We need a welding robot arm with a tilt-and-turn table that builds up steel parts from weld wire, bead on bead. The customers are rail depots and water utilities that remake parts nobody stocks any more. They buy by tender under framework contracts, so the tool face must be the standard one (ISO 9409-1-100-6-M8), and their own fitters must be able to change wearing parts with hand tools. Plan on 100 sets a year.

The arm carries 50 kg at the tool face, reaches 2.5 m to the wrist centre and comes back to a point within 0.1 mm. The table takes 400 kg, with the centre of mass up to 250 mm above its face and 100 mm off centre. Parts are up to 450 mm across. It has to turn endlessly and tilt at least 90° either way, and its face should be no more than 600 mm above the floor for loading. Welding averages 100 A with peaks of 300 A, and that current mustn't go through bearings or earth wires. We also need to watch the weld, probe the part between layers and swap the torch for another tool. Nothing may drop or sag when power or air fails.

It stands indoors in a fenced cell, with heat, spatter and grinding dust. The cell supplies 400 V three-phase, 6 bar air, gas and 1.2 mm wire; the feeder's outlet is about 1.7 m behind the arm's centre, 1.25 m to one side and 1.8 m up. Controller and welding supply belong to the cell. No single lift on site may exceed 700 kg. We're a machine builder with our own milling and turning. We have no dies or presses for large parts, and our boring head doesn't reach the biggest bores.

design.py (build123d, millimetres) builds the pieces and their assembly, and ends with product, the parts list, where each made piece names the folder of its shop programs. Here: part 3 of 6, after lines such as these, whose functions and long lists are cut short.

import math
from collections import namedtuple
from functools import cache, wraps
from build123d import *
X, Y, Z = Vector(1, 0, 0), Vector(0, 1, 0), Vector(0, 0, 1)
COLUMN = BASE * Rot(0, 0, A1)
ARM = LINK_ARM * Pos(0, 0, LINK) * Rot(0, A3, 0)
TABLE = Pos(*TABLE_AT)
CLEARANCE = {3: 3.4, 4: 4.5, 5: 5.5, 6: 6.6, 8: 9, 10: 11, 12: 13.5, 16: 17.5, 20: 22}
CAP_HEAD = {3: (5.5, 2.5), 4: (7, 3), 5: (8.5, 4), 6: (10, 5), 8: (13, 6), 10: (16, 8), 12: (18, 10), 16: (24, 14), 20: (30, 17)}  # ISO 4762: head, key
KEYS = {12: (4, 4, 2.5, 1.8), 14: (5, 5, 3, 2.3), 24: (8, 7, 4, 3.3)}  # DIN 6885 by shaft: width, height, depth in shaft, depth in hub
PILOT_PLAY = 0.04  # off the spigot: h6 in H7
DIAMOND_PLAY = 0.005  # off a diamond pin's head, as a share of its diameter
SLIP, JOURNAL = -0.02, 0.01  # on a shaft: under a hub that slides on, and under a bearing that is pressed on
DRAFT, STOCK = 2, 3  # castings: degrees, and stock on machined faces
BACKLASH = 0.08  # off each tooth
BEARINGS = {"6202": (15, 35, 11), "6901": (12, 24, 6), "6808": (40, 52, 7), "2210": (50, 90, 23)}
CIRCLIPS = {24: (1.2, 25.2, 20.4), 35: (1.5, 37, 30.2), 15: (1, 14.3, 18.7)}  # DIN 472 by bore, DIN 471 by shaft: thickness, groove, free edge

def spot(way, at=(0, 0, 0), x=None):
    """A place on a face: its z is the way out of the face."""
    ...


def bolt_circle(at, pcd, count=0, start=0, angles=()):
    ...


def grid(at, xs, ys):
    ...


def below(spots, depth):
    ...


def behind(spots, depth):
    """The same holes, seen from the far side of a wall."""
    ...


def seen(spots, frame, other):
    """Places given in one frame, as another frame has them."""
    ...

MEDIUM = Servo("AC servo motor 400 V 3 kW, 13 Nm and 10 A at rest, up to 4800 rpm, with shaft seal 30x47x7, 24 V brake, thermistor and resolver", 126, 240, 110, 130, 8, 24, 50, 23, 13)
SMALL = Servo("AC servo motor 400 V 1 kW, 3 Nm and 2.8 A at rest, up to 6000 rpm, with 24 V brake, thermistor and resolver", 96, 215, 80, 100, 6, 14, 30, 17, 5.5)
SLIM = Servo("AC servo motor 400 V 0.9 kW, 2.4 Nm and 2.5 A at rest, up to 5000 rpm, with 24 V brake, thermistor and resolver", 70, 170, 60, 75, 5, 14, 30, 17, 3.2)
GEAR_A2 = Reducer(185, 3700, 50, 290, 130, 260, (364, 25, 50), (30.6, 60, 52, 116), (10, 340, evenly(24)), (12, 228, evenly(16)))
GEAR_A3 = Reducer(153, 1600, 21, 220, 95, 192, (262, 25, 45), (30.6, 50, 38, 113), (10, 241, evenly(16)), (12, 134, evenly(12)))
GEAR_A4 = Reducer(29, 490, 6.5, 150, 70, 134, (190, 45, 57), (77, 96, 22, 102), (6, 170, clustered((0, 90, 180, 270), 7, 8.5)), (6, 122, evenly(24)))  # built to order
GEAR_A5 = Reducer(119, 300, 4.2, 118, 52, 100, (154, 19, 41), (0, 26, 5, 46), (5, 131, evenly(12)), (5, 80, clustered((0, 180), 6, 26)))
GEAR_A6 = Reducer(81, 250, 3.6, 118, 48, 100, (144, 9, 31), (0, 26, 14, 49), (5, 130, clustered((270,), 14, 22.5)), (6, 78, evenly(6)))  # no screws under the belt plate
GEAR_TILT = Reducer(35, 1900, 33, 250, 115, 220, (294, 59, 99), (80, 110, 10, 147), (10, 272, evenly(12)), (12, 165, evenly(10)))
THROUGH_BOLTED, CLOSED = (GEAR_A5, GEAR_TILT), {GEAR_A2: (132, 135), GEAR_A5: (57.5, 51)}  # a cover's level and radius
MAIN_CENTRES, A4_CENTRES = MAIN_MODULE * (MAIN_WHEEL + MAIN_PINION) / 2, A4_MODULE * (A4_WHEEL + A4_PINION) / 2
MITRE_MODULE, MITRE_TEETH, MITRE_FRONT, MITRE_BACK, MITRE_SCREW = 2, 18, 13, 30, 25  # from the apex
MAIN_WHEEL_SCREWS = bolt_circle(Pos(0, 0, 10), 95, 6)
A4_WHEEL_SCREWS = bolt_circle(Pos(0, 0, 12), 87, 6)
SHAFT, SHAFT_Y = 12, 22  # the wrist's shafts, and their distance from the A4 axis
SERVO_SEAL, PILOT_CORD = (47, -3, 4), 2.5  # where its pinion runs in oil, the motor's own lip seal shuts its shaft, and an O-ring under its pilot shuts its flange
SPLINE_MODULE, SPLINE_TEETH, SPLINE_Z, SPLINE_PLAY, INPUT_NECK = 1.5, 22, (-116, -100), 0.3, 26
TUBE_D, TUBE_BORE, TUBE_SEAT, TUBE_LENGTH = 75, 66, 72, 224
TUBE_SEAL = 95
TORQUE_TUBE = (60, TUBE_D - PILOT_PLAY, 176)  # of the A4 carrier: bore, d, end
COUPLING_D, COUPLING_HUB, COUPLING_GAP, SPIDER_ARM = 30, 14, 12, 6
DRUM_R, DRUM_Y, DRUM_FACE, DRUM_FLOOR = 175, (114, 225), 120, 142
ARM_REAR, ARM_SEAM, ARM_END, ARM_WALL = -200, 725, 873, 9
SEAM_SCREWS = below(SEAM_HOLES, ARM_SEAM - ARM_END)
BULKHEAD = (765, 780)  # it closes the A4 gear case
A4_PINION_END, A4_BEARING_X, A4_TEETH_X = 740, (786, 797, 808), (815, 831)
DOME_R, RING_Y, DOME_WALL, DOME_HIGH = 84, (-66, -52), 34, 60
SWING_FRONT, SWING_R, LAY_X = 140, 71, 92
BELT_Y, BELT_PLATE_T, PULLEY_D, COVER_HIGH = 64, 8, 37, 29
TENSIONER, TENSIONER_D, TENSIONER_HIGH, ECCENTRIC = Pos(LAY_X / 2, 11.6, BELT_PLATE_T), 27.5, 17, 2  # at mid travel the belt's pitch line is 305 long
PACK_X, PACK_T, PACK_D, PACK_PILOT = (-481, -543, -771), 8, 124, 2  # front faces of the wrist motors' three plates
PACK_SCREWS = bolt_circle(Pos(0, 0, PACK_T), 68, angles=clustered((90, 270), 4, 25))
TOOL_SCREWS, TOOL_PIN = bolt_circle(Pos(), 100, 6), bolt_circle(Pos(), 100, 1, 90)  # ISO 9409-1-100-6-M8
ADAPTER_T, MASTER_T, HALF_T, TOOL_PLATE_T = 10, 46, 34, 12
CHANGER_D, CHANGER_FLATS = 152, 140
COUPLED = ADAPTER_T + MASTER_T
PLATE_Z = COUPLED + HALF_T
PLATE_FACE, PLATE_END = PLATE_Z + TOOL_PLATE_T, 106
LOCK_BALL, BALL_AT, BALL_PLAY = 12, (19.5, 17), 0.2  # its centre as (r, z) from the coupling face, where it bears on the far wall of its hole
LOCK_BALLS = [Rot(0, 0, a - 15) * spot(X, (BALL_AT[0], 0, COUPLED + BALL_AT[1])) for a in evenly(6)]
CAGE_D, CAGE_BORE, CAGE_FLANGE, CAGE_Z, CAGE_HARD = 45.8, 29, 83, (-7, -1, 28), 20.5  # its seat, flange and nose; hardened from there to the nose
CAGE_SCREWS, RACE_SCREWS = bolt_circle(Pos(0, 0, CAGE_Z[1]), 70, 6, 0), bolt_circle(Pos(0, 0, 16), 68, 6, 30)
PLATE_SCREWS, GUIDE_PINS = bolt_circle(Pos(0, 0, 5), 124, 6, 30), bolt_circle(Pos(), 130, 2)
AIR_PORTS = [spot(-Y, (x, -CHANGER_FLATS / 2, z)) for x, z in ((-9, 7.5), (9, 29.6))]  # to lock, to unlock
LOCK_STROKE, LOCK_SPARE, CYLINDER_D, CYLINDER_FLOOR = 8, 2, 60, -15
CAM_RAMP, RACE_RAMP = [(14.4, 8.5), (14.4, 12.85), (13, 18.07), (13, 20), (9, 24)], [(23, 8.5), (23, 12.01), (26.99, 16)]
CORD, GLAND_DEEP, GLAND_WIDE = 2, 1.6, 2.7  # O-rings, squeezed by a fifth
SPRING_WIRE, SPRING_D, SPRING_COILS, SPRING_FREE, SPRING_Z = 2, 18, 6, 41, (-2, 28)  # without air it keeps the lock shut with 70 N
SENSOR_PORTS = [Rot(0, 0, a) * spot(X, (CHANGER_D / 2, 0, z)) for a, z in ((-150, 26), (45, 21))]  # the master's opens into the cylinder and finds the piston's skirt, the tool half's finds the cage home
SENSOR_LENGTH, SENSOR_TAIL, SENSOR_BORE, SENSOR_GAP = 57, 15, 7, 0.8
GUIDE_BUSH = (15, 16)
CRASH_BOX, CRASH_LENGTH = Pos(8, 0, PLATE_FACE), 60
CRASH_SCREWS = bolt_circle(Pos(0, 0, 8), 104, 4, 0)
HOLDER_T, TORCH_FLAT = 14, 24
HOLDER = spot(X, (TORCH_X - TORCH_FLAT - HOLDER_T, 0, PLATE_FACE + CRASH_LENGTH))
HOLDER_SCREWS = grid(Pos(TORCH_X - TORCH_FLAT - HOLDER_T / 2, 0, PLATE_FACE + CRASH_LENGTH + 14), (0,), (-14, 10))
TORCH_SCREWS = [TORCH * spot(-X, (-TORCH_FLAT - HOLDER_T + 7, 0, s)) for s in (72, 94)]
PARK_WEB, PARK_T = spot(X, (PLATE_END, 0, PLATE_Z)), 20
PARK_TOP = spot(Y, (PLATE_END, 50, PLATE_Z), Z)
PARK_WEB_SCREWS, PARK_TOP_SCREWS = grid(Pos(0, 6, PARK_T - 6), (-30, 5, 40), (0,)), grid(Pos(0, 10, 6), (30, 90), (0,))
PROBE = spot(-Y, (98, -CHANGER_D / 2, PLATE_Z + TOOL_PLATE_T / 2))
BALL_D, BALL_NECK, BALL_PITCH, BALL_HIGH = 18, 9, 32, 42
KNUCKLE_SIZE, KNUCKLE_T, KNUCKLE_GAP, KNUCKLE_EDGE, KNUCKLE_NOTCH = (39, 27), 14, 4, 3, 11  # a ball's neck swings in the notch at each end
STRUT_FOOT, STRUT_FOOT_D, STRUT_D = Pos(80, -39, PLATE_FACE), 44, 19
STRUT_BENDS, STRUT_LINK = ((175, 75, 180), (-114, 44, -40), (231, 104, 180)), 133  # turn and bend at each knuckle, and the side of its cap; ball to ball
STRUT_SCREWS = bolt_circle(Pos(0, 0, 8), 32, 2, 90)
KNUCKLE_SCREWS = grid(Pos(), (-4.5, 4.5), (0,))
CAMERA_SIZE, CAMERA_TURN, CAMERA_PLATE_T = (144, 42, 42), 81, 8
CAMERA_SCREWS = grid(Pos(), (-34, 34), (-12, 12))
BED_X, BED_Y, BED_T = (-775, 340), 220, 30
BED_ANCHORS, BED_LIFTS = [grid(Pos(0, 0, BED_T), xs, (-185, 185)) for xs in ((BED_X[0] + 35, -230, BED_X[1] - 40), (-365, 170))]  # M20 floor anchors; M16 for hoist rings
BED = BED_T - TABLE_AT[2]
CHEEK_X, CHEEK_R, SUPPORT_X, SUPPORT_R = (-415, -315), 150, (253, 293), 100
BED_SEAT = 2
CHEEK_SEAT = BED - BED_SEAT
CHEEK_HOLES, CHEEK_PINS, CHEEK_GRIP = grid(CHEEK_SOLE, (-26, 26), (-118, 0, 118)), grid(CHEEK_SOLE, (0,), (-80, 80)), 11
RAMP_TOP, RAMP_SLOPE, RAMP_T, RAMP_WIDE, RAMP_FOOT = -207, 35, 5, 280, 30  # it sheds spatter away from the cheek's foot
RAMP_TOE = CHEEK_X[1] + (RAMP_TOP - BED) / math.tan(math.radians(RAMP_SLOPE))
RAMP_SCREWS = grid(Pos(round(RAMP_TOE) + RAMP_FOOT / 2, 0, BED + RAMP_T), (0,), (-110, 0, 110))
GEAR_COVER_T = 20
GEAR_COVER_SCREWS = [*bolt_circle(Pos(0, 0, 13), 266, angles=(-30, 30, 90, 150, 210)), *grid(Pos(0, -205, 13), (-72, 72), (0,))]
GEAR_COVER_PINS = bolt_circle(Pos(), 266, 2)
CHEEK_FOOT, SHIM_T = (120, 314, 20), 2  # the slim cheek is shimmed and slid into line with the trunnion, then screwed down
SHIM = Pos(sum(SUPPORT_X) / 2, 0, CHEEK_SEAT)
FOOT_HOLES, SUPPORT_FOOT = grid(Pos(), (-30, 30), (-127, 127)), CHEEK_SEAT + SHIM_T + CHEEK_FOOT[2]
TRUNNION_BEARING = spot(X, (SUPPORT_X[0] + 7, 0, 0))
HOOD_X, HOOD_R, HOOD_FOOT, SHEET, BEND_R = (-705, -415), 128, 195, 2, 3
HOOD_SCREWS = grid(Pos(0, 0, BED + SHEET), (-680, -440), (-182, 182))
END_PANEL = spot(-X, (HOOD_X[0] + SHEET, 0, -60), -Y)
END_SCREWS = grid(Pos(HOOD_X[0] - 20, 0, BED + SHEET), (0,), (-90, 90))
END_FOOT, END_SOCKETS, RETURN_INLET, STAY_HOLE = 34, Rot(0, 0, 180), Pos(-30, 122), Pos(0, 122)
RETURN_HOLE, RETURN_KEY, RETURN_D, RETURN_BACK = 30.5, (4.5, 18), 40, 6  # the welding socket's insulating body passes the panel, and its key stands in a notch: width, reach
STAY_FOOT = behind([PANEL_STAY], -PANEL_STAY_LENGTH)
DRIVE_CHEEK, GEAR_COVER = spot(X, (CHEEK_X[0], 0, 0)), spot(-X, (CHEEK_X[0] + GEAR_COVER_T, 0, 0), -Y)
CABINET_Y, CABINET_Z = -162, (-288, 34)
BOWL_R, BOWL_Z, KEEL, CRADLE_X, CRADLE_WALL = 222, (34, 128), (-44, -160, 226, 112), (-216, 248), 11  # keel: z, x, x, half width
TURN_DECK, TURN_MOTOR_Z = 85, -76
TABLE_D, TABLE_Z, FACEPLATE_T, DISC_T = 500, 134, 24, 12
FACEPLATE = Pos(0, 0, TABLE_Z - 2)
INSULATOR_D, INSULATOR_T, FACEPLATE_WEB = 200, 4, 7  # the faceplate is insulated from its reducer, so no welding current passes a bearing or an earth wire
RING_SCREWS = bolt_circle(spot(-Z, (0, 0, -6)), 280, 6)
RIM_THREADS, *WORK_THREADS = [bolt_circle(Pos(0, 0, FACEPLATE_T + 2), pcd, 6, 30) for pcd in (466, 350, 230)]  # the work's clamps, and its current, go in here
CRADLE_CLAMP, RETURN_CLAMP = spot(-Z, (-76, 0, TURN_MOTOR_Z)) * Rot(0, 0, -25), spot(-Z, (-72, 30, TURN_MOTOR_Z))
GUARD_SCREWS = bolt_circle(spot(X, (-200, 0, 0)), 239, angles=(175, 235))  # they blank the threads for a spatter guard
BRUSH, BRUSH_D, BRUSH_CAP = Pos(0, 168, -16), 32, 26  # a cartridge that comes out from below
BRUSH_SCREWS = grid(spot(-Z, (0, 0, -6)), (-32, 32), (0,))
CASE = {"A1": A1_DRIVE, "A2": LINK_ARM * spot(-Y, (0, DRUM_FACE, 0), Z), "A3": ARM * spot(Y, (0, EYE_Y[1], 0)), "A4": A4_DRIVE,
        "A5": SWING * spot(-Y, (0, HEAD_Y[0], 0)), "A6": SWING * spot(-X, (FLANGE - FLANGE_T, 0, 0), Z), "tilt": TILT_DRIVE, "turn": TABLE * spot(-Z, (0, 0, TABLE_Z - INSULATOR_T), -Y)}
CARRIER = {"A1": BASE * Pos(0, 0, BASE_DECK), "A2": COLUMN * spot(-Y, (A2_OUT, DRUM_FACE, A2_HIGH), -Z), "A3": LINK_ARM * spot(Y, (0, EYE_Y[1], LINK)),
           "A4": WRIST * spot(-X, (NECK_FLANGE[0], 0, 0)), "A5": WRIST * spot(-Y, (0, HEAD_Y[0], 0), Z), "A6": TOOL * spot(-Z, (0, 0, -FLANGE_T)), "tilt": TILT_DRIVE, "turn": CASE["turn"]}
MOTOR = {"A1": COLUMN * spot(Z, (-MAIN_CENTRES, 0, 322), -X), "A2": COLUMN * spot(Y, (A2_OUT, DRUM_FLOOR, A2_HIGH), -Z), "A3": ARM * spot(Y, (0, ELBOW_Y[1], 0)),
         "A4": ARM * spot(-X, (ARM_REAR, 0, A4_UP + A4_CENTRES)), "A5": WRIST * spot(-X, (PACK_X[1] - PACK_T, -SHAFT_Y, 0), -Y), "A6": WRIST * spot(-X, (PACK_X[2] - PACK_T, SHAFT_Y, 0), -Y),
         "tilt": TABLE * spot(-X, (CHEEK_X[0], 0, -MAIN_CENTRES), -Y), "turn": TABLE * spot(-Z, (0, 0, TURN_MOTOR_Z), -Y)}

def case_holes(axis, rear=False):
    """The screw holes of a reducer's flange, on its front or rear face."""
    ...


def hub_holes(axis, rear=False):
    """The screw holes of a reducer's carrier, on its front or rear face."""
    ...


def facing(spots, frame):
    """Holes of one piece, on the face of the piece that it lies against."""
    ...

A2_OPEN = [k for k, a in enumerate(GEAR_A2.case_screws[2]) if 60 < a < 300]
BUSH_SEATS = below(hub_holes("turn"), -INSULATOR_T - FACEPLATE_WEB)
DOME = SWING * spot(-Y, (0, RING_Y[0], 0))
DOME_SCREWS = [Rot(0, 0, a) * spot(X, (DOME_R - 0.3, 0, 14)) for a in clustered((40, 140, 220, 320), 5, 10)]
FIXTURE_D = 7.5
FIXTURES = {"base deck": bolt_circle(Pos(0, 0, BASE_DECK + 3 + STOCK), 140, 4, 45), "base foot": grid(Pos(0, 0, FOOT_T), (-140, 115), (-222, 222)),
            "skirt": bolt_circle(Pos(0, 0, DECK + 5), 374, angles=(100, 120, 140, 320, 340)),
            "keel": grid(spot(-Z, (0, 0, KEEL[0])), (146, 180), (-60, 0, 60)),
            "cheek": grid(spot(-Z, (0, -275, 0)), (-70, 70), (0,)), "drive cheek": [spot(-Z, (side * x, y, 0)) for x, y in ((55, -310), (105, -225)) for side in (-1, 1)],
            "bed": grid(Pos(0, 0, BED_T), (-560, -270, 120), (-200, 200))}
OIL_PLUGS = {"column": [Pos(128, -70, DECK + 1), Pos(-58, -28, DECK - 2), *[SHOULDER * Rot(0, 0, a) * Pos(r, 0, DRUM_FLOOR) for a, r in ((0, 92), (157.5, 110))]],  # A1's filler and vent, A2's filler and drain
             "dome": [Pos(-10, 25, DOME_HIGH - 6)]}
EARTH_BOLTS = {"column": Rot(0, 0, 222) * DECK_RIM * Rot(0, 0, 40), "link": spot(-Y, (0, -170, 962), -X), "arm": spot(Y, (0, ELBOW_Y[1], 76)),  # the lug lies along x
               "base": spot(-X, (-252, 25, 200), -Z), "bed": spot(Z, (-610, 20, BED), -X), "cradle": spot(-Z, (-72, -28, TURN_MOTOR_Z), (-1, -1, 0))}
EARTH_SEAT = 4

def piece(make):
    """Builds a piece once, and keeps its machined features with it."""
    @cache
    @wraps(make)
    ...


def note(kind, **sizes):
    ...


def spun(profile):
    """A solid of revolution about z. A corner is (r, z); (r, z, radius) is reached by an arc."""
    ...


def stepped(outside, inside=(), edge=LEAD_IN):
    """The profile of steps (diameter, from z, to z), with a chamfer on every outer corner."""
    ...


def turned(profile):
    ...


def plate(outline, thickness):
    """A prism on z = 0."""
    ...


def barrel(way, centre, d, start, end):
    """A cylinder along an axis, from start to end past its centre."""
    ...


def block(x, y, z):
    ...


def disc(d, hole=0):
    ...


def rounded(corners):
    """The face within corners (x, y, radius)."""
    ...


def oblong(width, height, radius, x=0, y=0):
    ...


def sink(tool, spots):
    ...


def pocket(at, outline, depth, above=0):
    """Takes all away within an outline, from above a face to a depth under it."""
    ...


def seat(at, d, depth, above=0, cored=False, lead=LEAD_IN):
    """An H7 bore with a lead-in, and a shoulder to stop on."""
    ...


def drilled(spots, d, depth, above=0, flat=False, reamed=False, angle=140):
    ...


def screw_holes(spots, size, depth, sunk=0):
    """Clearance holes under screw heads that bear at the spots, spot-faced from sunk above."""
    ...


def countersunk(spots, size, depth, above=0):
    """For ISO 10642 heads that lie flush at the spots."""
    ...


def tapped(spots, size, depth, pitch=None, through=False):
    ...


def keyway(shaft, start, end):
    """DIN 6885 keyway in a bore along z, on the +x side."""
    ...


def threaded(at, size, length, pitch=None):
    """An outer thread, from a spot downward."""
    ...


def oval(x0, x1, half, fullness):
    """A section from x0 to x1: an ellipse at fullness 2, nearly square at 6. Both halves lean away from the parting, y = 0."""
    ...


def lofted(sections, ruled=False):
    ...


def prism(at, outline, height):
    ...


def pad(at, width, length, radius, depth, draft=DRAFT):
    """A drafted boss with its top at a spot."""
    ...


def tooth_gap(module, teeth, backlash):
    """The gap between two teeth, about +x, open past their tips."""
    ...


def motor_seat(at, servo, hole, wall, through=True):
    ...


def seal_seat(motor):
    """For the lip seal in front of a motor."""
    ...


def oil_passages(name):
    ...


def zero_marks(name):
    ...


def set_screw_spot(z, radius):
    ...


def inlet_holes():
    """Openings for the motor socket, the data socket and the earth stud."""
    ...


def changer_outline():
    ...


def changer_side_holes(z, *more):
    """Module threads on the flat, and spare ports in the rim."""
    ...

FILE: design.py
@piece
def make_changer_master():
    with BuildPart() as part:
        plate(changer_outline(), MASTER_T)
        face = Pos(0, 0, MASTER_T)
        cage = face * Pos(0, 0, CAGE_Z[0])
        seat(face, CAGE_FLANGE, -CAGE_Z[0])
        drilled([cage], 16, CAGE_Z[0] - CYLINDER_FLOOR + 1, reamed=True)
        pocket(cage, disc(16 + 2 * GLAND_DEEP), GLAND_WIDE)
        tapped([face * at for at in below(CAGE_SCREWS, CAGE_Z[1] - CAGE_Z[0])], 5, 12)
        screw_holes(below(TOOL_SCREWS, 12 - MASTER_T), 8, MASTER_T - 12, 12)
        drilled(below(GUIDE_PINS, -MASTER_T), 10, 15, reamed=True)
        pocket(spot(-Z), disc(CYLINDER_D + 2 * GLAND_WIDE), GLAND_DEEP)
        seat(spot(-Z, (0, 0, GLAND_DEEP)), CYLINDER_D, MASTER_T + CYLINDER_FLOOR - GLAND_DEEP)  # the lock's cylinder
        drilled(behind(TOOL_PIN, 0), 8, 8, reamed=True)
        drilled(SENSOR_PORTS[:1], SENSOR_BORE, (CHANGER_D - CYLINDER_D) / 2 + 2, reamed=True, angle=118)  # the switch's O-ring seals in it
        tapped(SENSOR_PORTS[:1], 8, 15, 1)
        tapped(AIR_PORTS, 5, 6)
        drilled(AIR_PORTS, 4.2, 36)
        drilled(below(AIR_PORTS, 36), 2.5, 7)
        changer_side_holes(MASTER_T - 18, 45)
    return part.part


@piece
def make_changer_half():
    with BuildPart() as part:
        plate(changer_outline(), HALF_T)
        face = Pos(0, 0, HALF_T)
        seat(face, 82, HALF_T - 8)
        pocket(Pos(0, 0, 8), disc(52), 9)
        tapped(below(RACE_SCREWS, 8), 5, 8, through=True)
        tapped(below(PLATE_SCREWS, 5 - HALF_T), 6, 13)
        drilled(behind(GUIDE_PINS, 0), 11, HALF_T + 1)
        for at in behind(GUIDE_PINS, 0):
            seat(at, *GUIDE_BUSH)
        drilled(SENSOR_PORTS[1:], SENSOR_BORE, 37, angle=118)
        tapped(SENSOR_PORTS[1:], 8, 22, 1)
        changer_side_holes(HALF_T / 2)
    return part.part


@piece
def make_ball_cage(staked=True):
    (back, flange, nose), r = CAGE_Z, (LOCK_BALL + BALL_PLAY) / 2
    mouths = [Pos(0, 0, -COUPLED - BALL_PLAY / 2) * at for at in below(LOCK_BALLS, BALL_AT[0] - CAGE_D / 2)]
    with BuildPart() as part:
        turned(stepped([(CAGE_FLANGE - PILOT_PLAY, back, flange), (CAGE_D, flange, nose)], [(16.2, back, back + 4), (CAGE_BORE, back + 4, nose)], 0.3))
        countersunk(CAGE_SCREWS, 5, flange - back)
        drilled(mouths, 2 * r, 11, reamed=True, angle=118)
        if staked:  # a lip round the soft part of each mouth keeps the ball in when the tool is off
            add([(at * spun([(r, -1.5), (r + 0.3, -1.5), (r + 0.3, 0), (r - 0.8, 0)])) & make_ring(0, CAGE_D - 0.1, 0, CAGE_HARD - 1, 0) for at in mouths])
    return part.part


@piece
def make_lock_race():
    with BuildPart() as part:
        turned([(23.5, 8), (40.5, 8), (40.9, 8.5), (40.9, 16), *RACE_RAMP[::-1]])
        screw_holes(RACE_SCREWS, 5, 8)
    return part.part


@piece
def make_lock_piston():  # its skirt covers the switch while the balls are on the cam's taper, and its seal stops short of the switch's port
    d, hub = CYLINDER_D - 0.1, CYLINDER_FLOOR - LOCK_SPARE
    with BuildPart() as part:
        turned(stepped([(24, -32, -31), (d, -31, -29.5), (55, -29.5, -25.5), (d, -25.5, hub - 1), (24, hub - 1, hub), (15.95, hub, 8)],
                       [(SPRING_D + 1, -32, SPRING_Z[1] - COUPLED), (0, SPRING_Z[1] - COUPLED, 8)], 0.3))
        tapped([Pos(0, 0, 8)], 6, 12)
    return part.part


@piece
def make_lock_spring():
    with BuildPart() as part:
        extrude(disc(SPRING_D, SPRING_D - 2 * SPRING_WIRE), SPRING_Z[1] - SPRING_Z[0], dir=Z)
    return part.part


@piece
def make_lock_cam():
    with BuildPart() as part:
        turned([(3.3, 8), (13.8, 8), *CAM_RAMP, (3.3, CAM_RAMP[-1][1])])
    return part.part


@piece
def make_tool_plate():
    r = CHANGER_D / 2
    with BuildPart() as part:
        plate(rounded([(-r, -r, r - 1), (PLATE_END, -r, 3), (PLATE_END, CHANGER_FLATS / 2, 3), (-r, CHANGER_FLATS / 2, 62)]), TOOL_PLATE_T)
        here = Pos(0, 0, PLATE_Z)
        screw_holes(PLATE_SCREWS, 6, 5, 7)
        tapped(seen(below(CRASH_SCREWS, 8), CRASH_BOX, here), 6, TOOL_PLATE_T, through=True)
        tapped(seen(below(STRUT_SCREWS, 8), STRUT_FOOT, here), 5, TOOL_PLATE_T, through=True)
        tapped(seen(below(PARK_WEB_SCREWS, PARK_T - 6), PARK_WEB, here) + seen([PROBE], Pos(), here), 5, 12)
    return part.part


@piece
def make_parking_web():
    with BuildPart() as part:
        plate(rounded([(-52, 0, 3), (PARK_TOP.position.Y, 0, 0), (PARK_TOP.position.Y, 104, 0), (-34, 96, 9), (-38, 108, 3), (-52, 108, 3)]), PARK_T)
        screw_holes(PARK_WEB_SCREWS, 5, PARK_T - 6, 6)
        tapped(seen(below(PARK_TOP_SCREWS, 6), PARK_TOP, PARK_WEB), 5, 12)
    return part.part


@piece
def make_parking_plate():
    with BuildPart() as part:
        plate(rounded([(-2, 0, 1), (120, 0, 1), (120, 48, 7), (-2, 48, 7)]), 12)
        top = Pos(0, 0, 12)
        screw_holes(PARK_TOP_SCREWS, 5, 6, 6)
        drilled(grid(top, (11, 106), (36,)), 16, 13, reamed=True)  # for the tool stand's pins
        tapped([top * Pos(x, y) for x, y in ((26, 22), (28, 42), (68, 24), (68, 42), (86, 26), (86, 42), (114, 22))], 4, 8)
    return part.part


@piece
def make_torch_holder():
    with BuildPart() as part:
        plate(rounded([(-24, 0, 2), (84, 0, 8), (84, 18, 8), (65, 50, 8), (44, 42, 10), (26, 22, 12), (-24, 22, 6)]), HOLDER_T)
        screw_holes(seen(TORCH_SCREWS, Pos(), HOLDER), 6, HOLDER_T - 7, 7)
        screw_holes(seen(HOLDER_SCREWS, Pos(), HOLDER), 6, 14, 8)
    return part.part


def ball_end(z):
    """The profile from a stem up over a ball whose centre is at z."""
    r, neck = BALL_D / 2, BALL_NECK / 2
    rise = math.sqrt(r * r - neck * neck)
    return [(neck, z - r - 1), (neck, z - rise), (r, z, -r), (neck, z + rise, -r), (0, z + rise)]


@piece
def make_strut_base():
    r = STRUT_FOOT_D / 2
    with BuildPart() as part:
        turned([(0, 0), (r - 0.5, 0), (r, 0.5), (r, 10), (7, 25), *ball_end(BALL_HIGH)])
        screw_holes(STRUT_SCREWS, 5, 8, 14)
    return part.part


@piece
def make_strut_link():
    r, (neck, rise), shoulder = BALL_D / 2, ball_end(0)[3][:2], 16
    with BuildPart() as part:
        turned([(0, -rise), (neck, -rise), (r, 0, -r), (neck, rise, -r), (neck, r + 1), (STRUT_D / 2, shoulder), (STRUT_D / 2, STRUT_LINK - shoulder), *ball_end(STRUT_LINK)])
    return part.part


@piece
def make_knuckle_half(threads_in_it):
    with BuildPart() as part:
        plate(oblong(*KNUCKLE_SIZE, 4), KNUCKLE_T)
        chamfer(part.edges().group_by(Axis.Z)[-1], KNUCKLE_EDGE)
        for side in (-1, 1):
            pocket(Pos(side * (BALL_PITCH / 2 + KNUCKLE_NOTCH), 0, KNUCKLE_T), oblong(2 * KNUCKLE_NOTCH + 2, KNUCKLE_NOTCH, 4.5), KNUCKLE_T + 0.3)
        for x in (-BALL_PITCH / 2, BALL_PITCH / 2):
            note("ball seat", at=spot(-Z, (x, 0, -KNUCKLE_GAP / 2)), d=BALL_D)
            with Locations((x, 0, -KNUCKLE_GAP / 2)):
                Sphere(BALL_D / 2, mode=Mode.SUBTRACT)
        if threads_in_it:
            tapped(below(KNUCKLE_SCREWS, -KNUCKLE_T), 4, KNUCKLE_T, through=True)
        else:
            screw_holes(below(KNUCKLE_SCREWS, 5 - KNUCKLE_T), 4, KNUCKLE_T - 5, 5)
    return part.part

@piece
def make_camera_plate():
    with BuildPart() as part:
        plate(oblong(84, 48, 2), CAMERA_PLATE_T)
        tapped(below(STRUT_SCREWS, 8 - CAMERA_PLATE_T), 5, CAMERA_PLATE_T, through=True)
        screw_holes(below(CAMERA_SCREWS, -CAMERA_PLATE_T), 4, CAMERA_PLATE_T)
    return part.part


# ================================================================ positioner
def arch(radius, foot):
    """A half round about the origin, on straight legs down to y = foot."""
    return rounded([(-radius, foot, 0), (radius, foot, 0), (radius, radius, radius), (-radius, radius, radius)])


def round_arch(part, radius, foot, thickness, r):
    """Rounds a cheek's edges, all but those on which it stands."""
    fillet([edge for edge in part.edges() if edge.bounding_box().size.Z < 0.01 and edge.center().Y > foot + 1 and abs(edge.start_point().X) + max(0, edge.start_point().Y) > radius - 1], r)
    for at in (Pos(0, 0, thickness), spot(-Z, x=-X)):
        note("rounding", at=at, radius=radius, foot=foot, r=r)


def gear_cover_outline(play=0):
    r = 141 + play
    return rounded([(-86 - play, -220 - play, 16), (86 + play, -220 - play, 16), (r, -40, 140), (r, r, r), (-r, r, r), (-r, -40, 140)])


@piece
def make_bed():
    with BuildPart() as part:
        plate(oblong(BED_X[1] - BED_X[0], 2 * BED_Y, 30, sum(BED_X) / 2), BED_T)
        floor = Pos(0, 0, BED - BED_T)
        drilled(FIXTURES["bed"], FIXTURE_D, BED_T + 1)
        pocket(Pos(sum(CHEEK_X) / 2, 0, BED_T), oblong(CHEEK_X[1] - CHEEK_X[0] + 2, 2 * CHEEK_R + 24, 11), BED_SEAT)
        pocket(Pos(SHIM.position.X + 8, 0, BED_T), oblong(CHEEK_FOOT[0] + 24, CHEEK_FOOT[1] + 8, 11), BED_SEAT)  # open at the bed's end
        screw_holes(seen(below(CHEEK_HOLES, -CHEEK_GRIP), Pos(), floor), 16, CHEEK_GRIP + BED_SEAT, BED_T - BED_SEAT - CHEEK_GRIP)
        drilled(seen(behind(CHEEK_PINS, 0), Pos(), floor), 16, 20, reamed=True, angle=118)
        drilled(BED_ANCHORS, 22, BED_T + 1)
        tapped(BED_LIFTS, 16, BED_T, through=True)
        tapped([Pos(at.position.X, at.position.Y, BED_T) for at in HOOD_SCREWS + END_SCREWS + RAMP_SCREWS + [EARTH_BOLTS["bed"]]], 6, 14)
        tapped(seen(FOOT_HOLES, SHIM, floor), 16, BED_T - BED_SEAT, through=True)
    return part.part


@piece
def make_drive_cheek():
    thickness = CHEEK_X[1] - CHEEK_X[0]
    with BuildPart() as part:
        with BuildSketch() as outline:
            add(arch(CHEEK_R, CHEEK_SEAT))
            Circle(GEAR_TILT.d / 2 - 3, mode=Mode.SUBTRACT)
        plate(outline.sketch, thickness)
        round_arch(part, CHEEK_R, CHEEK_SEAT, thickness, 3)
        drilled(FIXTURES["drive cheek"], CLEARANCE[8], thickness + STOCK)
        tapped(seen(CHEEK_HOLES, Pos(), DRIVE_CHEEK), 16, 33)
        drilled(seen(CHEEK_PINS, Pos(), DRIVE_CHEEK), 16, 22, reamed=True)
        oil_passages("cheek")
        zero_marks("cheek")
        seat(Pos(0, 0, thickness), GEAR_TILT.d, 18, cored=True)
        tapped(facing(case_holes("tilt", rear=True), TABLE * DRIVE_CHEEK), 10, 18)
        rear = spot(-Z, x=-X)
        pocket(rear, gear_cover_outline(1), GEAR_COVER_T)
        drilled([rear * at for at in below(GEAR_COVER_PINS, GEAR_COVER_T)], 8, 12, reamed=True)
        pocket(rear * Pos(0, -MAIN_CENTRES, -GEAR_COVER_T), disc(60), 40)  # for the pinion
        tapped([rear * at for at in below(GEAR_COVER_SCREWS, 13 + GEAR_COVER_T)], 6, 14)
    return part.part


@piece
def make_gear_cover():
    with BuildPart() as part:
        plate(gear_cover_outline(), GEAR_COVER_T)
        top = Pos(0, 0, GEAR_COVER_T)
        seat(top, TUBE_SEAL, 10)
        pocket(top * Pos(0, 0, -10), disc(80), GEAR_COVER_T - 9.5)
        motor_seat(top * Pos(0, -MAIN_CENTRES), MEDIUM, 56, GEAR_COVER_T)
        screw_holes(GEAR_COVER_SCREWS, 6, 13, 7)
        drilled(below(GEAR_COVER_PINS, -GEAR_COVER_T), 8, GEAR_COVER_T + 1, reamed=True)
        tapped(seen(STAY_FOOT, Pos(), GEAR_COVER), 6, 12)
    return part.part


@piece
def make_support_cheek():
    thickness, bore = SUPPORT_X[1] - SUPPORT_X[0], BEARINGS["2210"][1]
    with BuildPart() as part:
        with BuildSketch() as outline:
            add(arch(SUPPORT_R, SUPPORT_FOOT))
            Circle(bore / 2 - 4, mode=Mode.SUBTRACT)
        plate(outline.sketch, thickness)
        round_arch(part, SUPPORT_R, SUPPORT_FOOT, thickness, 5)
        drilled(FIXTURES["cheek"], FIXTURE_D, thickness + 1)
        seat(Pos(0, 0, thickness), bore, thickness + 0.5, cored=True, lead=7)  # the bearing floats in it
    return part.part


@piece
def make_cheek_foot(thickness):
    with BuildPart() as part:
        with BuildSketch() as outline:
            RectangleRounded(*CHEEK_FOOT[:2], 10)
            with Locations(*FOOT_HOLES):
                Circle(10, mode=Mode.SUBTRACT)
        plate(outline.sketch, thickness)
    return part.part


@piece
def make_ramp():
    slope, end = math.radians(RAMP_SLOPE), round(RAMP_TOE) + RAMP_FOOT
    top = Vector(CHEEK_X[1], RAMP_TOP) + Vector(math.cos(slope), -math.sin(slope)) * RAMP_T
    under = top - Vector(math.sin(slope), math.cos(slope)) * RAMP_T
    with BuildPart() as part:
        with BuildSketch(Plane.XZ):
            add(rounded([(top.X, top.Y, 0), (under.X, under.Y, 0), (RAMP_TOE - RAMP_T / math.sin(slope), BED, 2 * RAMP_T), (end, BED, 0), (end, BED + RAMP_T, 0),
                         (RAMP_TOE - RAMP_T / math.tan(slope), BED + RAMP_T, RAMP_T)]))
        extrude(amount=RAMP_WIDE / 2, both=True)
        with Locations(*RAMP_SCREWS):
            Hole(3.5, RAMP_T)
    return part.part


@piece
def make_hood():
    r, bend, t = HOOD_R, BEND_R, SHEET
    with BuildPart() as part:
        outside = [(HOOD_FOOT, BED + t, 0), (r, BED + t, bend), (r, r, r)]
        inside = [(r - t, r - t, r - t), (r - t, BED, bend + t), (HOOD_FOOT, BED, 0)]
        across = lambda side: [(-u, v, radius) for u, v, radius in side[::-1]]
        extrude(spot(X, (HOOD_X[0], 0, 0)) * rounded(outside + across(outside) + across(inside) + inside), HOOD_X[1] - HOOD_X[0] - 0.5, dir=X)
        with Locations(*HOOD_SCREWS):
            Hole(4, t)
    return part.part


def return_cutout(play=0):
    width, reach = RETURN_KEY
    return (disc(RETURN_HOLE - play) + oblong(width - play, reach - play, 0.5, 0, reach / 2)).face()


@piece
def make_end_panel():
    r, foot = HOOD_R - SHEET - 1, BED - END_PANEL.position.Z
    with BuildPart() as part:
        with BuildSketch():
            add(Pos(0, -END_PANEL.position.Z) * arch(r, BED + 20))
            add([END_SOCKETS * hole for hole in inlet_holes()] + [RETURN_INLET * return_cutout(), STAY_HOLE * disc(CLEARANCE[6])], mode=Mode.SUBTRACT)
        extrude(amount=SHEET)
        extrude(spot(X, (-r, 0, 0)) * rounded([(foot + 20, 0, 0), (foot + 20, SHEET, 0), (foot + SHEET, SHEET, BEND_R), (foot + SHEET, END_FOOT, 0), (foot, END_FOOT, 0), (foot, 0, BEND_R + SHEET)]), 2 * r, dir=X)
        with Locations(*seen(END_SCREWS, Pos(), END_PANEL)):
            Hole(3.5, SHEET)
    return part.part


@piece
def make_side_cabinet():
    (x0, x1), back, t = (HOOD_X[0], HOOD_X[1] - 1), -HOOD_R, SHEET
    with BuildPart() as part:
        extrude(Pos(0, 0, CABINET_Z[0]) * rounded([(x0, back, 0), (x0, CABINET_Y, BEND_R + t), (x1, CABINET_Y, BEND_R + t), (x1, back, 0),
                                                   (x1 - t, back, 0), (x1 - t, CABINET_Y + t, BEND_R), (x0 + t, CABINET_Y + t, BEND_R), (x0 + t, back, 0)]), CABINET_Z[1] - CABINET_Z[0], dir=Z)
    return part.part


@piece
def make_cabinet_front():
    with BuildPart() as part:
        plate(oblong(HOOD_X[1] - HOOD_X[0] - 1, CABINET_Z[1] - CABINET_Z[0] - 4, 2), SHEET + 1)
    return part.part


@piece
def make_cabinet_lid():
    with BuildPart() as part:
        plate(rounded([(HOOD_X[0], -HOOD_R, 0), (HOOD_X[0], CABINET_Y, 5), (HOOD_X[1] - 1, CABINET_Y, 5), (HOOD_X[1] - 1, -HOOD_R, 0), (HOOD_X[1] - 5, 4 - HOOD_R, 0), (HOOD_X[0] + 4, 4 - HOOD_R, 0)]), 4)
    return part.part


@cache
def cradle_casting():
    def bowl(wall, top):
        z, x0, x1, half = KEEL
        r = BOWL_R - wall
        return lofted([Pos(0, 0, z + wall) * oval(x0 + wall, x1 - wall, half - wall / 2, 4), Pos(0, 0, BOWL_Z[0] + wall / 2) * oval(-r, r, r, 2.05), Pos(0, 0, top) * oval(-r, r, r, 2.05)], True)

    tower = spun([(0, TURN_MOTOR_Z - STOCK), (86, TURN_MOTOR_Z - STOCK), (92, -36), (134, 36), (134, TURN_DECK + STOCK), (0, TURN_DECK + STOCK)])
    flange = spot(X) * spun([(0, CRADLE_X[0] - 3), (127, CRADLE_X[0] - 3), (127, -200), (112, -200), (100, -192), (0, -192)])
    trunnion = spot(X) * spun([(0, 195), (52, 195), (52, 232), (46, CRADLE_X[1] + STOCK), (0, CRADLE_X[1] + STOCK)])
    boss = pad(BRUSH * spot(-Z, (0, 0, -STOCK)), 84, 58, 20, 42)
    with BuildPart() as form:
        add(bowl(0, BOWL_Z[1]))
        split(bisect_by=Plane.YZ.offset(CRADLE_X[0] + 8))
        add([tower, flange, trunnion, boss])
    with BuildPart() as room:
        add(bowl(CRADLE_WALL, BOWL_Z[1] + 1))
        split(bisect_by=Plane.YZ.offset(-192))
        add([tower, trunnion, boss], mode=Mode.SUBTRACT)
        add(spun([(0, -54), (50, -54), (76, -34), (120, 40), (120, 54), (107, 62), (107, TURN_DECK + 10), (0, TURN_DECK + 10)]))
        add(barrel(X, (0, 0, 0), TUBE_SEAT - 2 * STOCK, CRADLE_X[0] - 3, -160))  # the guide tube's way, open right through the bowl's wall
        add(prism(Pos(-148, 0, -110), oblong(84, 170, 25), 100).cut(tower))  # the motor's cables leave here
    return form.part, room.part


@piece
def make_cradle():
    form, room = cradle_casting()
    motor = TABLE.inverse() * MOTOR["turn"]
    with BuildPart() as part:
        add(form)
        add(room, mode=Mode.SUBTRACT)
        deck = Pos(0, 0, TURN_DECK)
        drilled(FIXTURES["keel"], FIXTURE_D, 24, angle=118)
        pocket(deck, disc(276, 206), 0, STOCK)
        seat(deck, GEAR_A3.d, 28, cored=True)
        tapped(facing(case_holes("turn", rear=True), TABLE), 10, 17)
        pocket(BRUSH * spot(-Z), oblong(92, 66, 20), 0, 12)
        pocket(BRUSH * spot(-Z), disc(BRUSH_D + 11), 42)
        tapped(below([BRUSH * at for at in BRUSH_SCREWS], 6), 6, 12)
        pocket(motor, disc(182), 0, STOCK)
        motor_seat(motor, MEDIUM, 50, 22, through=False)
        seal_seat(motor)
        tapped([CRADLE_CLAMP, RETURN_CLAMP], 8, 11)
        tapped([EARTH_BOLTS["cradle"]], 6, 11)
        tapped(behind(GUARD_SCREWS, 19), 6, 19, through=True)
        zero_marks("cradle")
        seat(spot(-X, (CRADLE_X[0] - 3, 0, 0)), GEAR_TILT.hub, 3)
        seat(spot(-X, (CRADLE_X[0], 0, 0)), TUBE_SEAT, 25)
        tapped(facing(hub_holes("tilt"), TABLE), 12, 24, through=True)
        end = spot(X, (CRADLE_X[1], 0, 0))
        pocket(end, disc(104), 0, STOCK)
        seat(end, 60, 42)
    return part.part


@piece
def make_trunnion():
    shoulder = TRUNNION_BEARING.position.X - CRADLE_X[1]
    with BuildPart() as part:
        turned(stepped([(60.09, -40, 0), (68, 0, 4), (58, 4, shoulder), (BEARINGS["2210"][0] + JOURNAL, shoulder, 38)], edge=1))
    return part.part


@piece
def make_faceplate():
    with BuildPart() as part:
        with BuildSketch() as outline:
            Circle(TABLE_D / 2)
        plate(outline.sketch, FACEPLATE_T + 2)
        bushes = seen(BUSH_SEATS, Pos(), TABLE * FACEPLATE)
        drilled([Pos(at.position.X, at.position.Y, FACEPLATE_T + 2) for at in bushes[::2]], FIXTURE_D, FACEPLATE_T + 2 + STOCK)
        drilled(bushes, 28, 0, FACEPLATE_T - FACEPLATE_WEB, flat=True)
        drilled(bushes, 15.5, FACEPLATE_WEB + 1)
        seat(spot(-Z), INSULATOR_D, 2)
        zero_marks("faceplate")
        drilled(RIM_THREADS, FIXTURE_D, FACEPLATE_T + 2 + STOCK)
        tapped(RIM_THREADS, 12, FACEPLATE_T + 2, through=True)
        for spots in WORK_THREADS:
            tapped(spots, 12, 15)
        tapped(below(RING_SCREWS, 6), 6, 12)
    return part.part


@piece
def make_insulating_disc():
    with BuildPart() as part:
        turned(stepped([(INSULATOR_D - 0.1, -2, INSULATOR_T)], [(GEAR_A3.hub, -2, 0), (90, 0, INSULATOR_T)], 0.3))
        drilled(bolt_circle(Pos(0, 0, INSULATOR_T), GEAR_A3.hub_screws[1], angles=GEAR_A3.hub_screws[2]), 15.5, INSULATOR_T + 1)
    return part.part


@piece
def make_insulating_bush():
    with BuildPart() as part:
        add(spun(stepped([(15, -FACEPLATE_WEB - 3, 0), (27, 0, 2)], [(12.5, -FACEPLATE_WEB - 3, 2)], 0)))
    return part.part


@piece
def make_white_disc():  # a bought heat shield; the welder pierces it where a job's clamps go
    with BuildPart() as part:
        with BuildSketch():
            Circle(TABLE_D / 2)
        extrude(amount=DISC_T)
    return part.part


@piece
def make_collector_ring():
    with BuildPart() as part:
        with BuildSketch() as outline:
            Circle(187)
            Circle(128, mode=Mode.SUBTRACT)
            with Locations(*[Pos(at.position.X, at.position.Y) for at in RING_SCREWS]):
                Circle(3.5, mode=Mode.SUBTRACT)
        plate(outline.sketch, 6)
    return part.part


# ================================================================ bought servos: z runs from the flange's face to the rear inside
def servo_room(servo):
    return servo.pcd - CAP_HEAD[servo.screw][0] - 10


def servo_sockets(servo):
    """Mouths of the power and the resolver socket."""
    if servo is SLIM:
        return [Pos(17, y, servo.length + 10) for y in (11.5, -11.5)]
    return [spot(Y, (servo.side / 2 + max(17, servo.plug / 2 + 5), 30, servo.length - back)) for back in (90, 50)]


def servo_nose(servo):
    """Where its front bearing starts."""
    return 2 + SERVO_SEAL[2] * (servo is MEDIUM)


def servo_bearing_places(servo):
    return [Pos(0, 0, servo_nose(servo)), Pos(0, 0, round(0.78 * servo.length))]


@piece
def make_servo_housing(servo):
    a, length, groove = servo.side, servo.length, CAP_HEAD[servo.screw][0] / 2 + 2
    corner, wall = servo.pcd / math.sqrt(8) - groove, round(0.78 * servo.length)
    with BuildPart() as part:
        with BuildSketch():
            Rectangle(a, a)
            Circle(0.64 * a, mode=Mode.INTERSECT)
        extrude(amount=wall + 12)
        extrude(Pos(0, 0, wall + 12) * oblong(a - 8, a - 8, a / 6), length - wall - 12, dir=Z)
        add(barrel(-Z, (0, 0, 0), servo.pilot - PILOT_PLAY, 0, 3))
        sink(prism(Pos(corner + a / 2, corner + a / 2, servo.screw + 3), oblong(a, a, groove), length), bolt_circle(Pos(), 0, 4))
        if servo is not SLIM:
            add(prism(spot(X, (a / 2 - 6, 0, length - 70)), oblong(34, max(76, servo.plug + 52), 8), max(38, servo.plug + 14)))
        add([at * Pos(0, 0, -16) * Solid.make_cylinder(d / 2, 16) for at, d in zip(servo_sockets(servo), (servo.plug, 12))])
        outer, room, nose = 2 * servo.shaft + 8, servo_room(servo), servo_nose(servo)
        mouth = [SERVO_SEAL, (servo.shaft + 14, SERVO_SEAL[2], nose)] if servo is MEDIUM else [(servo.shaft + 7, -3, nose)]
        add(spun(stepped([*mouth, (outer, nose, nose + 10), (room, nose + 10, wall), (outer, wall, wall + 10), (room - 8, wall + 10, length - 7)], edge=0)), mode=Mode.SUBTRACT)
        screw_holes(bolt_circle(Pos(0, 0, servo.screw + 3), servo.pcd, 4, 45), servo.screw, servo.screw + 3)
    return part.part


@piece
def make_ring(bore, d, start, end, edge=0.3):
    with BuildPart() as part:
        add(spun(stepped([(d, start, end)], [(bore, start, end)], edge)))
    return part.part


@piece
def make_servo_stator(servo):
    room, (a, b, c, d) = servo_room(servo), [round(k * servo.length) for k in (0.09, 0.16, 0.53, 0.6)]
    with BuildPart() as part:
        add(spun(stepped([(room - 6, a, b), (room, b, c), (room - 6, c, d)], [(0.6 * room + 5, a, b), (0.6 * room + 1, b, c), (0.6 * room + 5, c, d)], 1)))
    return part.part


@piece
def make_servo_rotor(servo):
    room, journal, (a, b, c, d, e) = servo_room(servo), servo.shaft + 5.96, [round(k * servo.length) for k in (0.16, 0.53, 0.66, 0.86, 0.94)]
    with BuildPart() as part:
        add(spun(stepped([(servo.shaft, -servo.stub, -8), (journal, -8, a), (0.6 * room, a, b), (journal, b, c), (room - 16, c, c + 3), (journal, c + 3, d), (journal - 2, d, e)])))
        if servo.shaft == 24:
            add(Pos(0, 0, -28) * make_key(24, 28))
    return part.part


@piece
def make_servo_brake(servo):
    room, c, bore = servo_room(servo), round(0.66 * servo.length), servo.shaft + 10
    with BuildPart() as part:
        add(spun(stepped([(room, c - 5, c + servo.length // 10)], [(bore, c - 5, c - 0.2), (room - 12, c - 0.2, c + 3.2), (bore, c + 3.2, c + servo.length // 10)], 0)))
    return part.part


def make_servo_resolver(servo):
    return make_ring(servo.shaft + 5, servo_room(servo) - 8, round(0.87 * servo.length), round(0.94 * servo.length))


def make_servo_seal(servo):
    return make_lip_seal(servo.shaft + 6, *SERVO_SEAL)


def make_servo_bearing(servo):
    return make_ring(servo.shaft + 6, 2 * servo.shaft + 8, 0, 10)


# ================================================================ bought cycloidal reducers, without their lobes and pins inside
def spigot(d, close=False):
    """A reducer's pilot: its play grows with its size, but it is close where it lines the input up with a motor."""
    return d - (PILOT_PLAY if close else round(d / 1900, 2))


def reducer_levels(gear):
    """Ends of the output plate, the front bearing, the discs and the rear bearing."""
    return [round(k * gear.length) for k in (0.28, 0.42, 0.76, 0.9)]


def reducer_journal(gear):
    return gear.hub - round(gear.d / 11)


def reducer_posts(gear):
    size, pcd, angles = gear.hub_screws
    if gear in THROUGH_BOLTED:
        return bolt_circle(Pos(), pcd, angles=angles), 1.5 * size
    return bolt_circle(Pos(), (reducer_journal(gear) + gear.sleeve[1]) / 2, 8), (reducer_journal(gear) - gear.sleeve[1]) // 5


@piece
def make_reducer_case(gear):
    (flange, front, back), (size, pcd, angles), (_, b, c, _) = gear.flange, gear.case_screws, reducer_levels(gear)
    d, bore, end = spigot(gear.d, gear is GEAR_A3), gear.hub + 6, gear.length - 2
    holes = bolt_circle(Pos(0, 0, back), pcd, angles=angles)
    with BuildPart() as part:
        add(spun(stepped([(d, 5, front), (flange - PILOT_PLAY, front, back), (d, back, end)], [(bore, 5, b), (bore - 6, b, c), (bore, c, end)])))
        screw_holes([at for k, at in enumerate(holes) if gear is not GEAR_A2 or k not in A2_OPEN], size, back - front)
        if gear in CLOSED:  # an end cover carries the input's pilot
            (cover, rim), pilot = CLOSED[gear], max(12, gear.sleeve[0] // 2 + 5)
            add(spun([(0, gear.sleeve[3] + 0.5), (pilot, gear.sleeve[3] + 0.5), (pilot, cover), (rim - 3, cover), (bore / 2, end - 1), (d / 2 - 1, end - 1), (d / 2 - 1, end + 1), (rim, cover + 2), (0, cover + 2)]))
        if gear is GEAR_A2:
            tapped([holes[k] for k in A2_OPEN], size, back - front, through=True)
        if gear is GEAR_A4:
            drilled(seen(behind(SEAM_SCREWS, 0), ARM, CASE["A4"]), 17, back - front, flat=True)
        if gear is GEAR_A5:
            drilled(seen(hub_holes("A5", rear=True), Pos(), CASE["A5"]), 10, 0, 9, flat=True)
            drilled(seen(OIL_PLUGS["dome"], DOME, CASE["A5"]), 9, 17, flat=True)
            tapped(seen(below(DOME_SCREWS, DOME_R - 0.3 - flange / 2), DOME, CASE["A5"]), 4, 6)
    return part.part


@piece
def make_reducer_carrier(gear):
    (a, b, c, _), (size, pcd, angles), (posts, post) = reducer_levels(gear), gear.hub_screws, reducer_posts(gear)
    bore = gear.sleeve[1] + 0.1
    mouth = {GEAR_A4: [(TORQUE_TUBE[0], 0, a), (bore, a, b)], GEAR_A5: [(44, 0, 6), (bore, 6, b)], GEAR_A3: [(0, 0, a), (bore, a, b)], GEAR_A6: [(0, 0, a), (bore, a, b)]}.get(gear, [(bore, 0, b)])
    holes = bolt_circle(Pos(0, 0, gear.length), pcd, angles=angles)
    with BuildPart() as part:
        add(spun(stepped([(spigot(gear.hub, gear is GEAR_A2), 0, a), (reducer_journal(gear), a, b)], mouth)))
        add([at * Pos(0, 0, b) * Solid.make_cylinder(post / 2, c - b) for at in posts] + [make_ring(bore, reducer_journal(gear), c, gear.length)])
        if gear in THROUGH_BOLTED:
            screw_holes(holes, size, gear.length)
        else:
            tapped(behind(holes, gear.length), size, 1.7 * size)
        if gear is GEAR_A4:
            add(make_ring(*TORQUE_TUBE[:2], a - 2, TORQUE_TUBE[2]))
            tapped(below(PACK_SCREWS, PACK_T - TORQUE_TUBE[2]), 4, 10)
        if gear is GEAR_A2:
            drilled(seen(below(OIL_PLUGS["column"][2:], DRUM_FLOOR - DRUM_FACE), COLUMN, CARRIER["A2"]), 9, b + 2)
    return part.part


@piece
def make_reducer_input(gear):
    (bore, d, start, end), (_, b, c, _) = gear.sleeve, reducer_levels(gear)
    with BuildPart() as part:
        add(spun(stepped([(d, start, b + 0.05), (d + 3, b + 0.05, c - 0.05), (d, c - 0.05, end)], [(bore, start, end)], 0.3)))
        if gear in (GEAR_A2, GEAR_A3):
            gaps = [prism(at * Pos(0, 0, start), tooth_gap(SPLINE_MODULE, SPLINE_TEETH, BACKLASH - SPLINE_PLAY), end - start) for at in bolt_circle(Pos(), 0, SPLINE_TEETH, 180 / SPLINE_TEETH)]
            add(barrel(Z, (0, 0, 0), SPLINE_MODULE * (SPLINE_TEETH + 2.4), start, end).cut(*gaps), mode=Mode.SUBTRACT)
        elif gear is GEAR_A4:
            tapped(below(A4_WHEEL_SCREWS, 12 - end), 4, 10)
        elif bore:
            tapped(below(MAIN_WHEEL_SCREWS, 10 - end), 6, 12)
        else:
            shoulder, way = (start, -1) if gear is GEAR_A5 else (end, 1)
            add(barrel(Z * way, (0, 0, shoulder), SHAFT, 0, MITRE_BACK - MITRE_FRONT))
            add(Pos(0, 0, shoulder + 8 * way) * make_key(SHAFT, 14))
    return part.part


@piece
def make_reducer_disc(gear):
    (_, b, c, _), (posts, post) = reducer_levels(gear), reducer_posts(gear)
    with BuildPart() as part:
        with BuildSketch():
            with Locations((0.8, 0)):
                Circle(gear.hub / 2 - 1.2)
            Circle(gear.sleeve[1] / 2 + 1.6, mode=Mode.SUBTRACT)
            with Locations(*[Pos(0.8, 0) * at for at in posts]):
                Circle(post / 2 + 0.8, mode=Mode.SUBTRACT)
        extrude(amount=(c - b) / 2 - 0.3)
    return part.part


def reducer_disc_places(gear):
    _, b, c, _ = reducer_levels(gear)
    return [Pos(0, 0, b), Pos(0, 0, (b + c) / 2 + 0.3) * Rot(0, 0, 180)]


def make_reducer_bearing(gear):
    a, b, _, _ = reducer_levels(gear)
    return make_ring(reducer_journal(gear) + 0.06, gear.hub + 6, 0, b - a)


def reducer_bearing_places(gear):
    return [Pos(0, 0, z) for z in reducer_levels(gear)[::2]]


def make_reducer_seal(gear):
    return make_ring(gear.hub - 1, gear.hub + 6, 6, 12)  # free size: its lip presses on the carrier


# ================================================================ other bought parts
@piece
def make_screw(standard, size, length):
    head, key = CAP_HEAD[size]
    r, tip = size / 2, min(0.6, 0.12 * size)
    top = {"ISO4762": [(r, 0), (head / 2, 0), (head / 2, 0.9 * size), (head / 2 - 0.1 * size, size), (0, size)],
           "ISO10642": [(r, -0.62 * size), (1.12 * size, 0), (0, 0)], "ISO4026": [(r, 0), (0, 0)]}[standard]
    with BuildPart() as part:
        add(spun([(0, -length), (r - tip, -length), (r, tip - length), *top]))
        with BuildSketch(Plane.XY.offset(top[-1][1])):
            RegularPolygon((key if standard == "ISO4762" else r) / 2, 6, major_radius=False)
        extrude(amount=-0.55 * size, mode=Mode.SUBTRACT)
    return part.part


def make_pin(d, length):  # m6 in an H7 hole, both drawn at the nominal size
    return make_ring(0, d, 0, length)


@piece
def make_diamond_pin(d, length):  # its upper half is relieved along x, the line to the round pin, and locates only across it
    with BuildPart() as part:
        add(spun(stepped([(d, -length / 2, 0), (d * (1 - DIAMOND_PLAY), 0, length / 2)])))
        with BuildSketch():
            Rectangle(2 * d, 2 * d)
            Polygon((0.4 * d, 0), (0, 0.6 * d), (-0.4 * d, 0), (0, -0.6 * d), align=None, mode=Mode.SUBTRACT)
        extrude(amount=length, mode=Mode.SUBTRACT)
    return part.part


@piece
def make_key(shaft, length):  # tight in a P9 seat, both drawn at the nominal size
    width, height, depth, _ = KEYS[shaft]
    with BuildPart() as part:
        with BuildSketch(Plane.YZ.offset(shaft / 2 - depth)):
            SlotOverall(length, width, rotation=90)
        extrude(amount=height)
    return part.part


def make_bearing_ring(number, inner):
    bore, d, width = BEARINGS[number]
    between = bore + 0.32 * (d - bore)
    return make_ring(bore, between, 0, width) if inner else make_ring(between + 0.1, d, 0, width, 0.5)


@piece
def make_pulley():
    with BuildPart() as part:
        add(spun(stepped([(15, 0, 1), (PULLEY_D + 5, 1, 2), (PULLEY_D, 2, 16), (24, 16, 24)], [(SHAFT, 0, 24)], 0.3)))
        sink(block((PULLEY_D / 2 - 2, PULLEY_D), (-1.5, 1.5), (2, 16)), bolt_circle(Pos(), 0, 24))
        keyway(SHAFT, 0, 24)
        tapped([set_screw_spot(20, 12)], 4, 4.5, through=True)
    return part.part


@piece
def make_belt():  # its teeth are left off
    x, y, _ = TENSIONER.position
    slope = math.atan2(y, x) - math.asin((PULLEY_D - TENSIONER_D) / 2 / math.hypot(x, y))

    def loop(grow):
        r, idler = PULLEY_D / 2 + grow, TENSIONER_D / 2 + grow
        shoulder = r * math.tan(math.pi / 4 - slope / 2)
        return rounded([(-r, -r, r), (LAY_X + r, -r, r), (LAY_X + r, shoulder, r), (x, y + idler / math.cos(slope), idler), (-r, shoulder, r)])

    with BuildPart() as part:
        with BuildSketch(Plane.XY.offset(3)):
            add(loop(1.5))
            add(loop(0), mode=Mode.SUBTRACT)
        extrude(amount=12)
    return part.part


@piece
def make_tensioner_hub():
    with BuildPart() as part:
        add(make_ring(0, 15, 0, TENSIONER_HIGH))
        screw_holes([Pos(ECCENTRIC, 0, TENSIONER_HIGH)], 5, TENSIONER_HIGH)
        drilled([Pos(-4.8, 0, TENSIONER_HIGH)], 3, 6)  # for the pin spanner that turns it
    return part.part


@piece
def make_tensioner_wheel():  # its two flanges keep the belt on
    with BuildPart() as part:
        add(spun(stepped([(TENSIONER_D + 3, 1.5, 2.5), (TENSIONER_D, 2.5, 15.5), (TENSIONER_D + 3, 15.5, 16.5)], [(15.1, 1.5, 16.5)], 0.3)))
        sink(block((TENSIONER_D / 2 - 2, TENSIONER_D), (-1.5, 1.5), (2.5, 15.5)), bolt_circle(Pos(), 0, 18))
    return part.part


@piece
def make_coupling(bore):  # without the screw across its slit
    """One hub of a jaw coupling; z counts from the middle of the spider."""
    start, end, side = COUPLING_GAP / 2, COUPLING_GAP / 2 + COUPLING_HUB, COUPLING_D / 2
    with BuildPart() as part:
        add(make_ring(bore, COUPLING_D, start, end, 0))
        with BuildSketch(Plane.XY.offset(start)):
            with PolarLocations((SPIDER_ARM + side) / math.sqrt(2), 2, 45, rotate=False):
                Rectangle(side, side)
            add(disc(COUPLING_D, 15), mode=Mode.INTERSECT)
        extrude(amount=1 - COUPLING_GAP)
        if bore:
            add(block((0, side + 1), (-0.5, 0.5), (start, end)), mode=Mode.SUBTRACT)
    return part.part


@piece
def make_spider():
    with BuildPart() as part:
        with BuildSketch():
            Rectangle(COUPLING_D, SPIDER_ARM)
            Rectangle(SPIDER_ARM, COUPLING_D)
            Circle(COUPLING_D / 2 - 0.5, mode=Mode.INTERSECT)
        extrude(amount=COUPLING_GAP / 2 - 0.2, both=True)
    return part.part


@piece
def make_circlip(size):  # without its lugs
    thickness, groove, edge = CIRCLIPS[size]
    with BuildPart() as part:
        extrude(disc(max(groove, edge), min(groove, edge)), thickness, dir=Z)
        add(block((0, size), (-size / 8, size / 8), (0, thickness)), mode=Mode.SUBTRACT)
    return part.part


@piece
def make_line_shaft():  # cut to length by its maker; without the screw across its slit
    jaws, end = ARM_REAR + SMALL.stub + COUPLING_GAP / 2, BULKHEAD[0] - 3
    start = jaws + COUPLING_GAP / 2 + COUPLING_HUB
    with BuildPart() as part:
        add(spun(stepped([(24, start - 1, end - 30), (28, end - 30, end)], [(0, start - 1, A4_PINION_END - 1), (SHAFT, A4_PINION_END - 1, end)])))
        add(block((0, 15), (-0.5, 0.5), (end - 20, end)), mode=Mode.SUBTRACT)
        add(Pos(0, 0, jaws) * make_coupling(0))
    return part.part


@piece
def make_stud_part(size, length, *steps):
    """Something round that screws in: steps are (diameter, from, to) above its seat."""
    with BuildPart() as part:
        add(spun(stepped([(size, -length, 0), *steps], edge=0.3)))
        threaded(Pos(), size, length)
    return part.part

def make_earth_bolt():
    return make_stud_part(6, 9, (12, 0, EARTH_SEAT), (6, EARTH_SEAT, 5.2), (11, 5.2, 10), (6, 10, 12))


def make_cartridge():
    return make_stud_part(8, 8, (14, 0, 4), (11, 4, 8))


@piece
def make_oil_plug(head=3, size=10, pitch=1, length=8):  # without a head it is a taper plug, drawn straight
    with BuildPart() as part:
        add(spun(stepped([(size, -length, 0), (size + 4, 0, head)] if head else [(size, -length, 0)])))
        threaded(Pos(), size, length, pitch)
        with BuildSketch(Plane.XY.offset(head)):
            RegularPolygon(size / 4, 6, major_radius=False)
        extrude(amount=-5, mode=Mode.SUBTRACT)
    return part.part


def make_passage_plug():
    return make_oil_plug(0, 16, 1.5, 10)
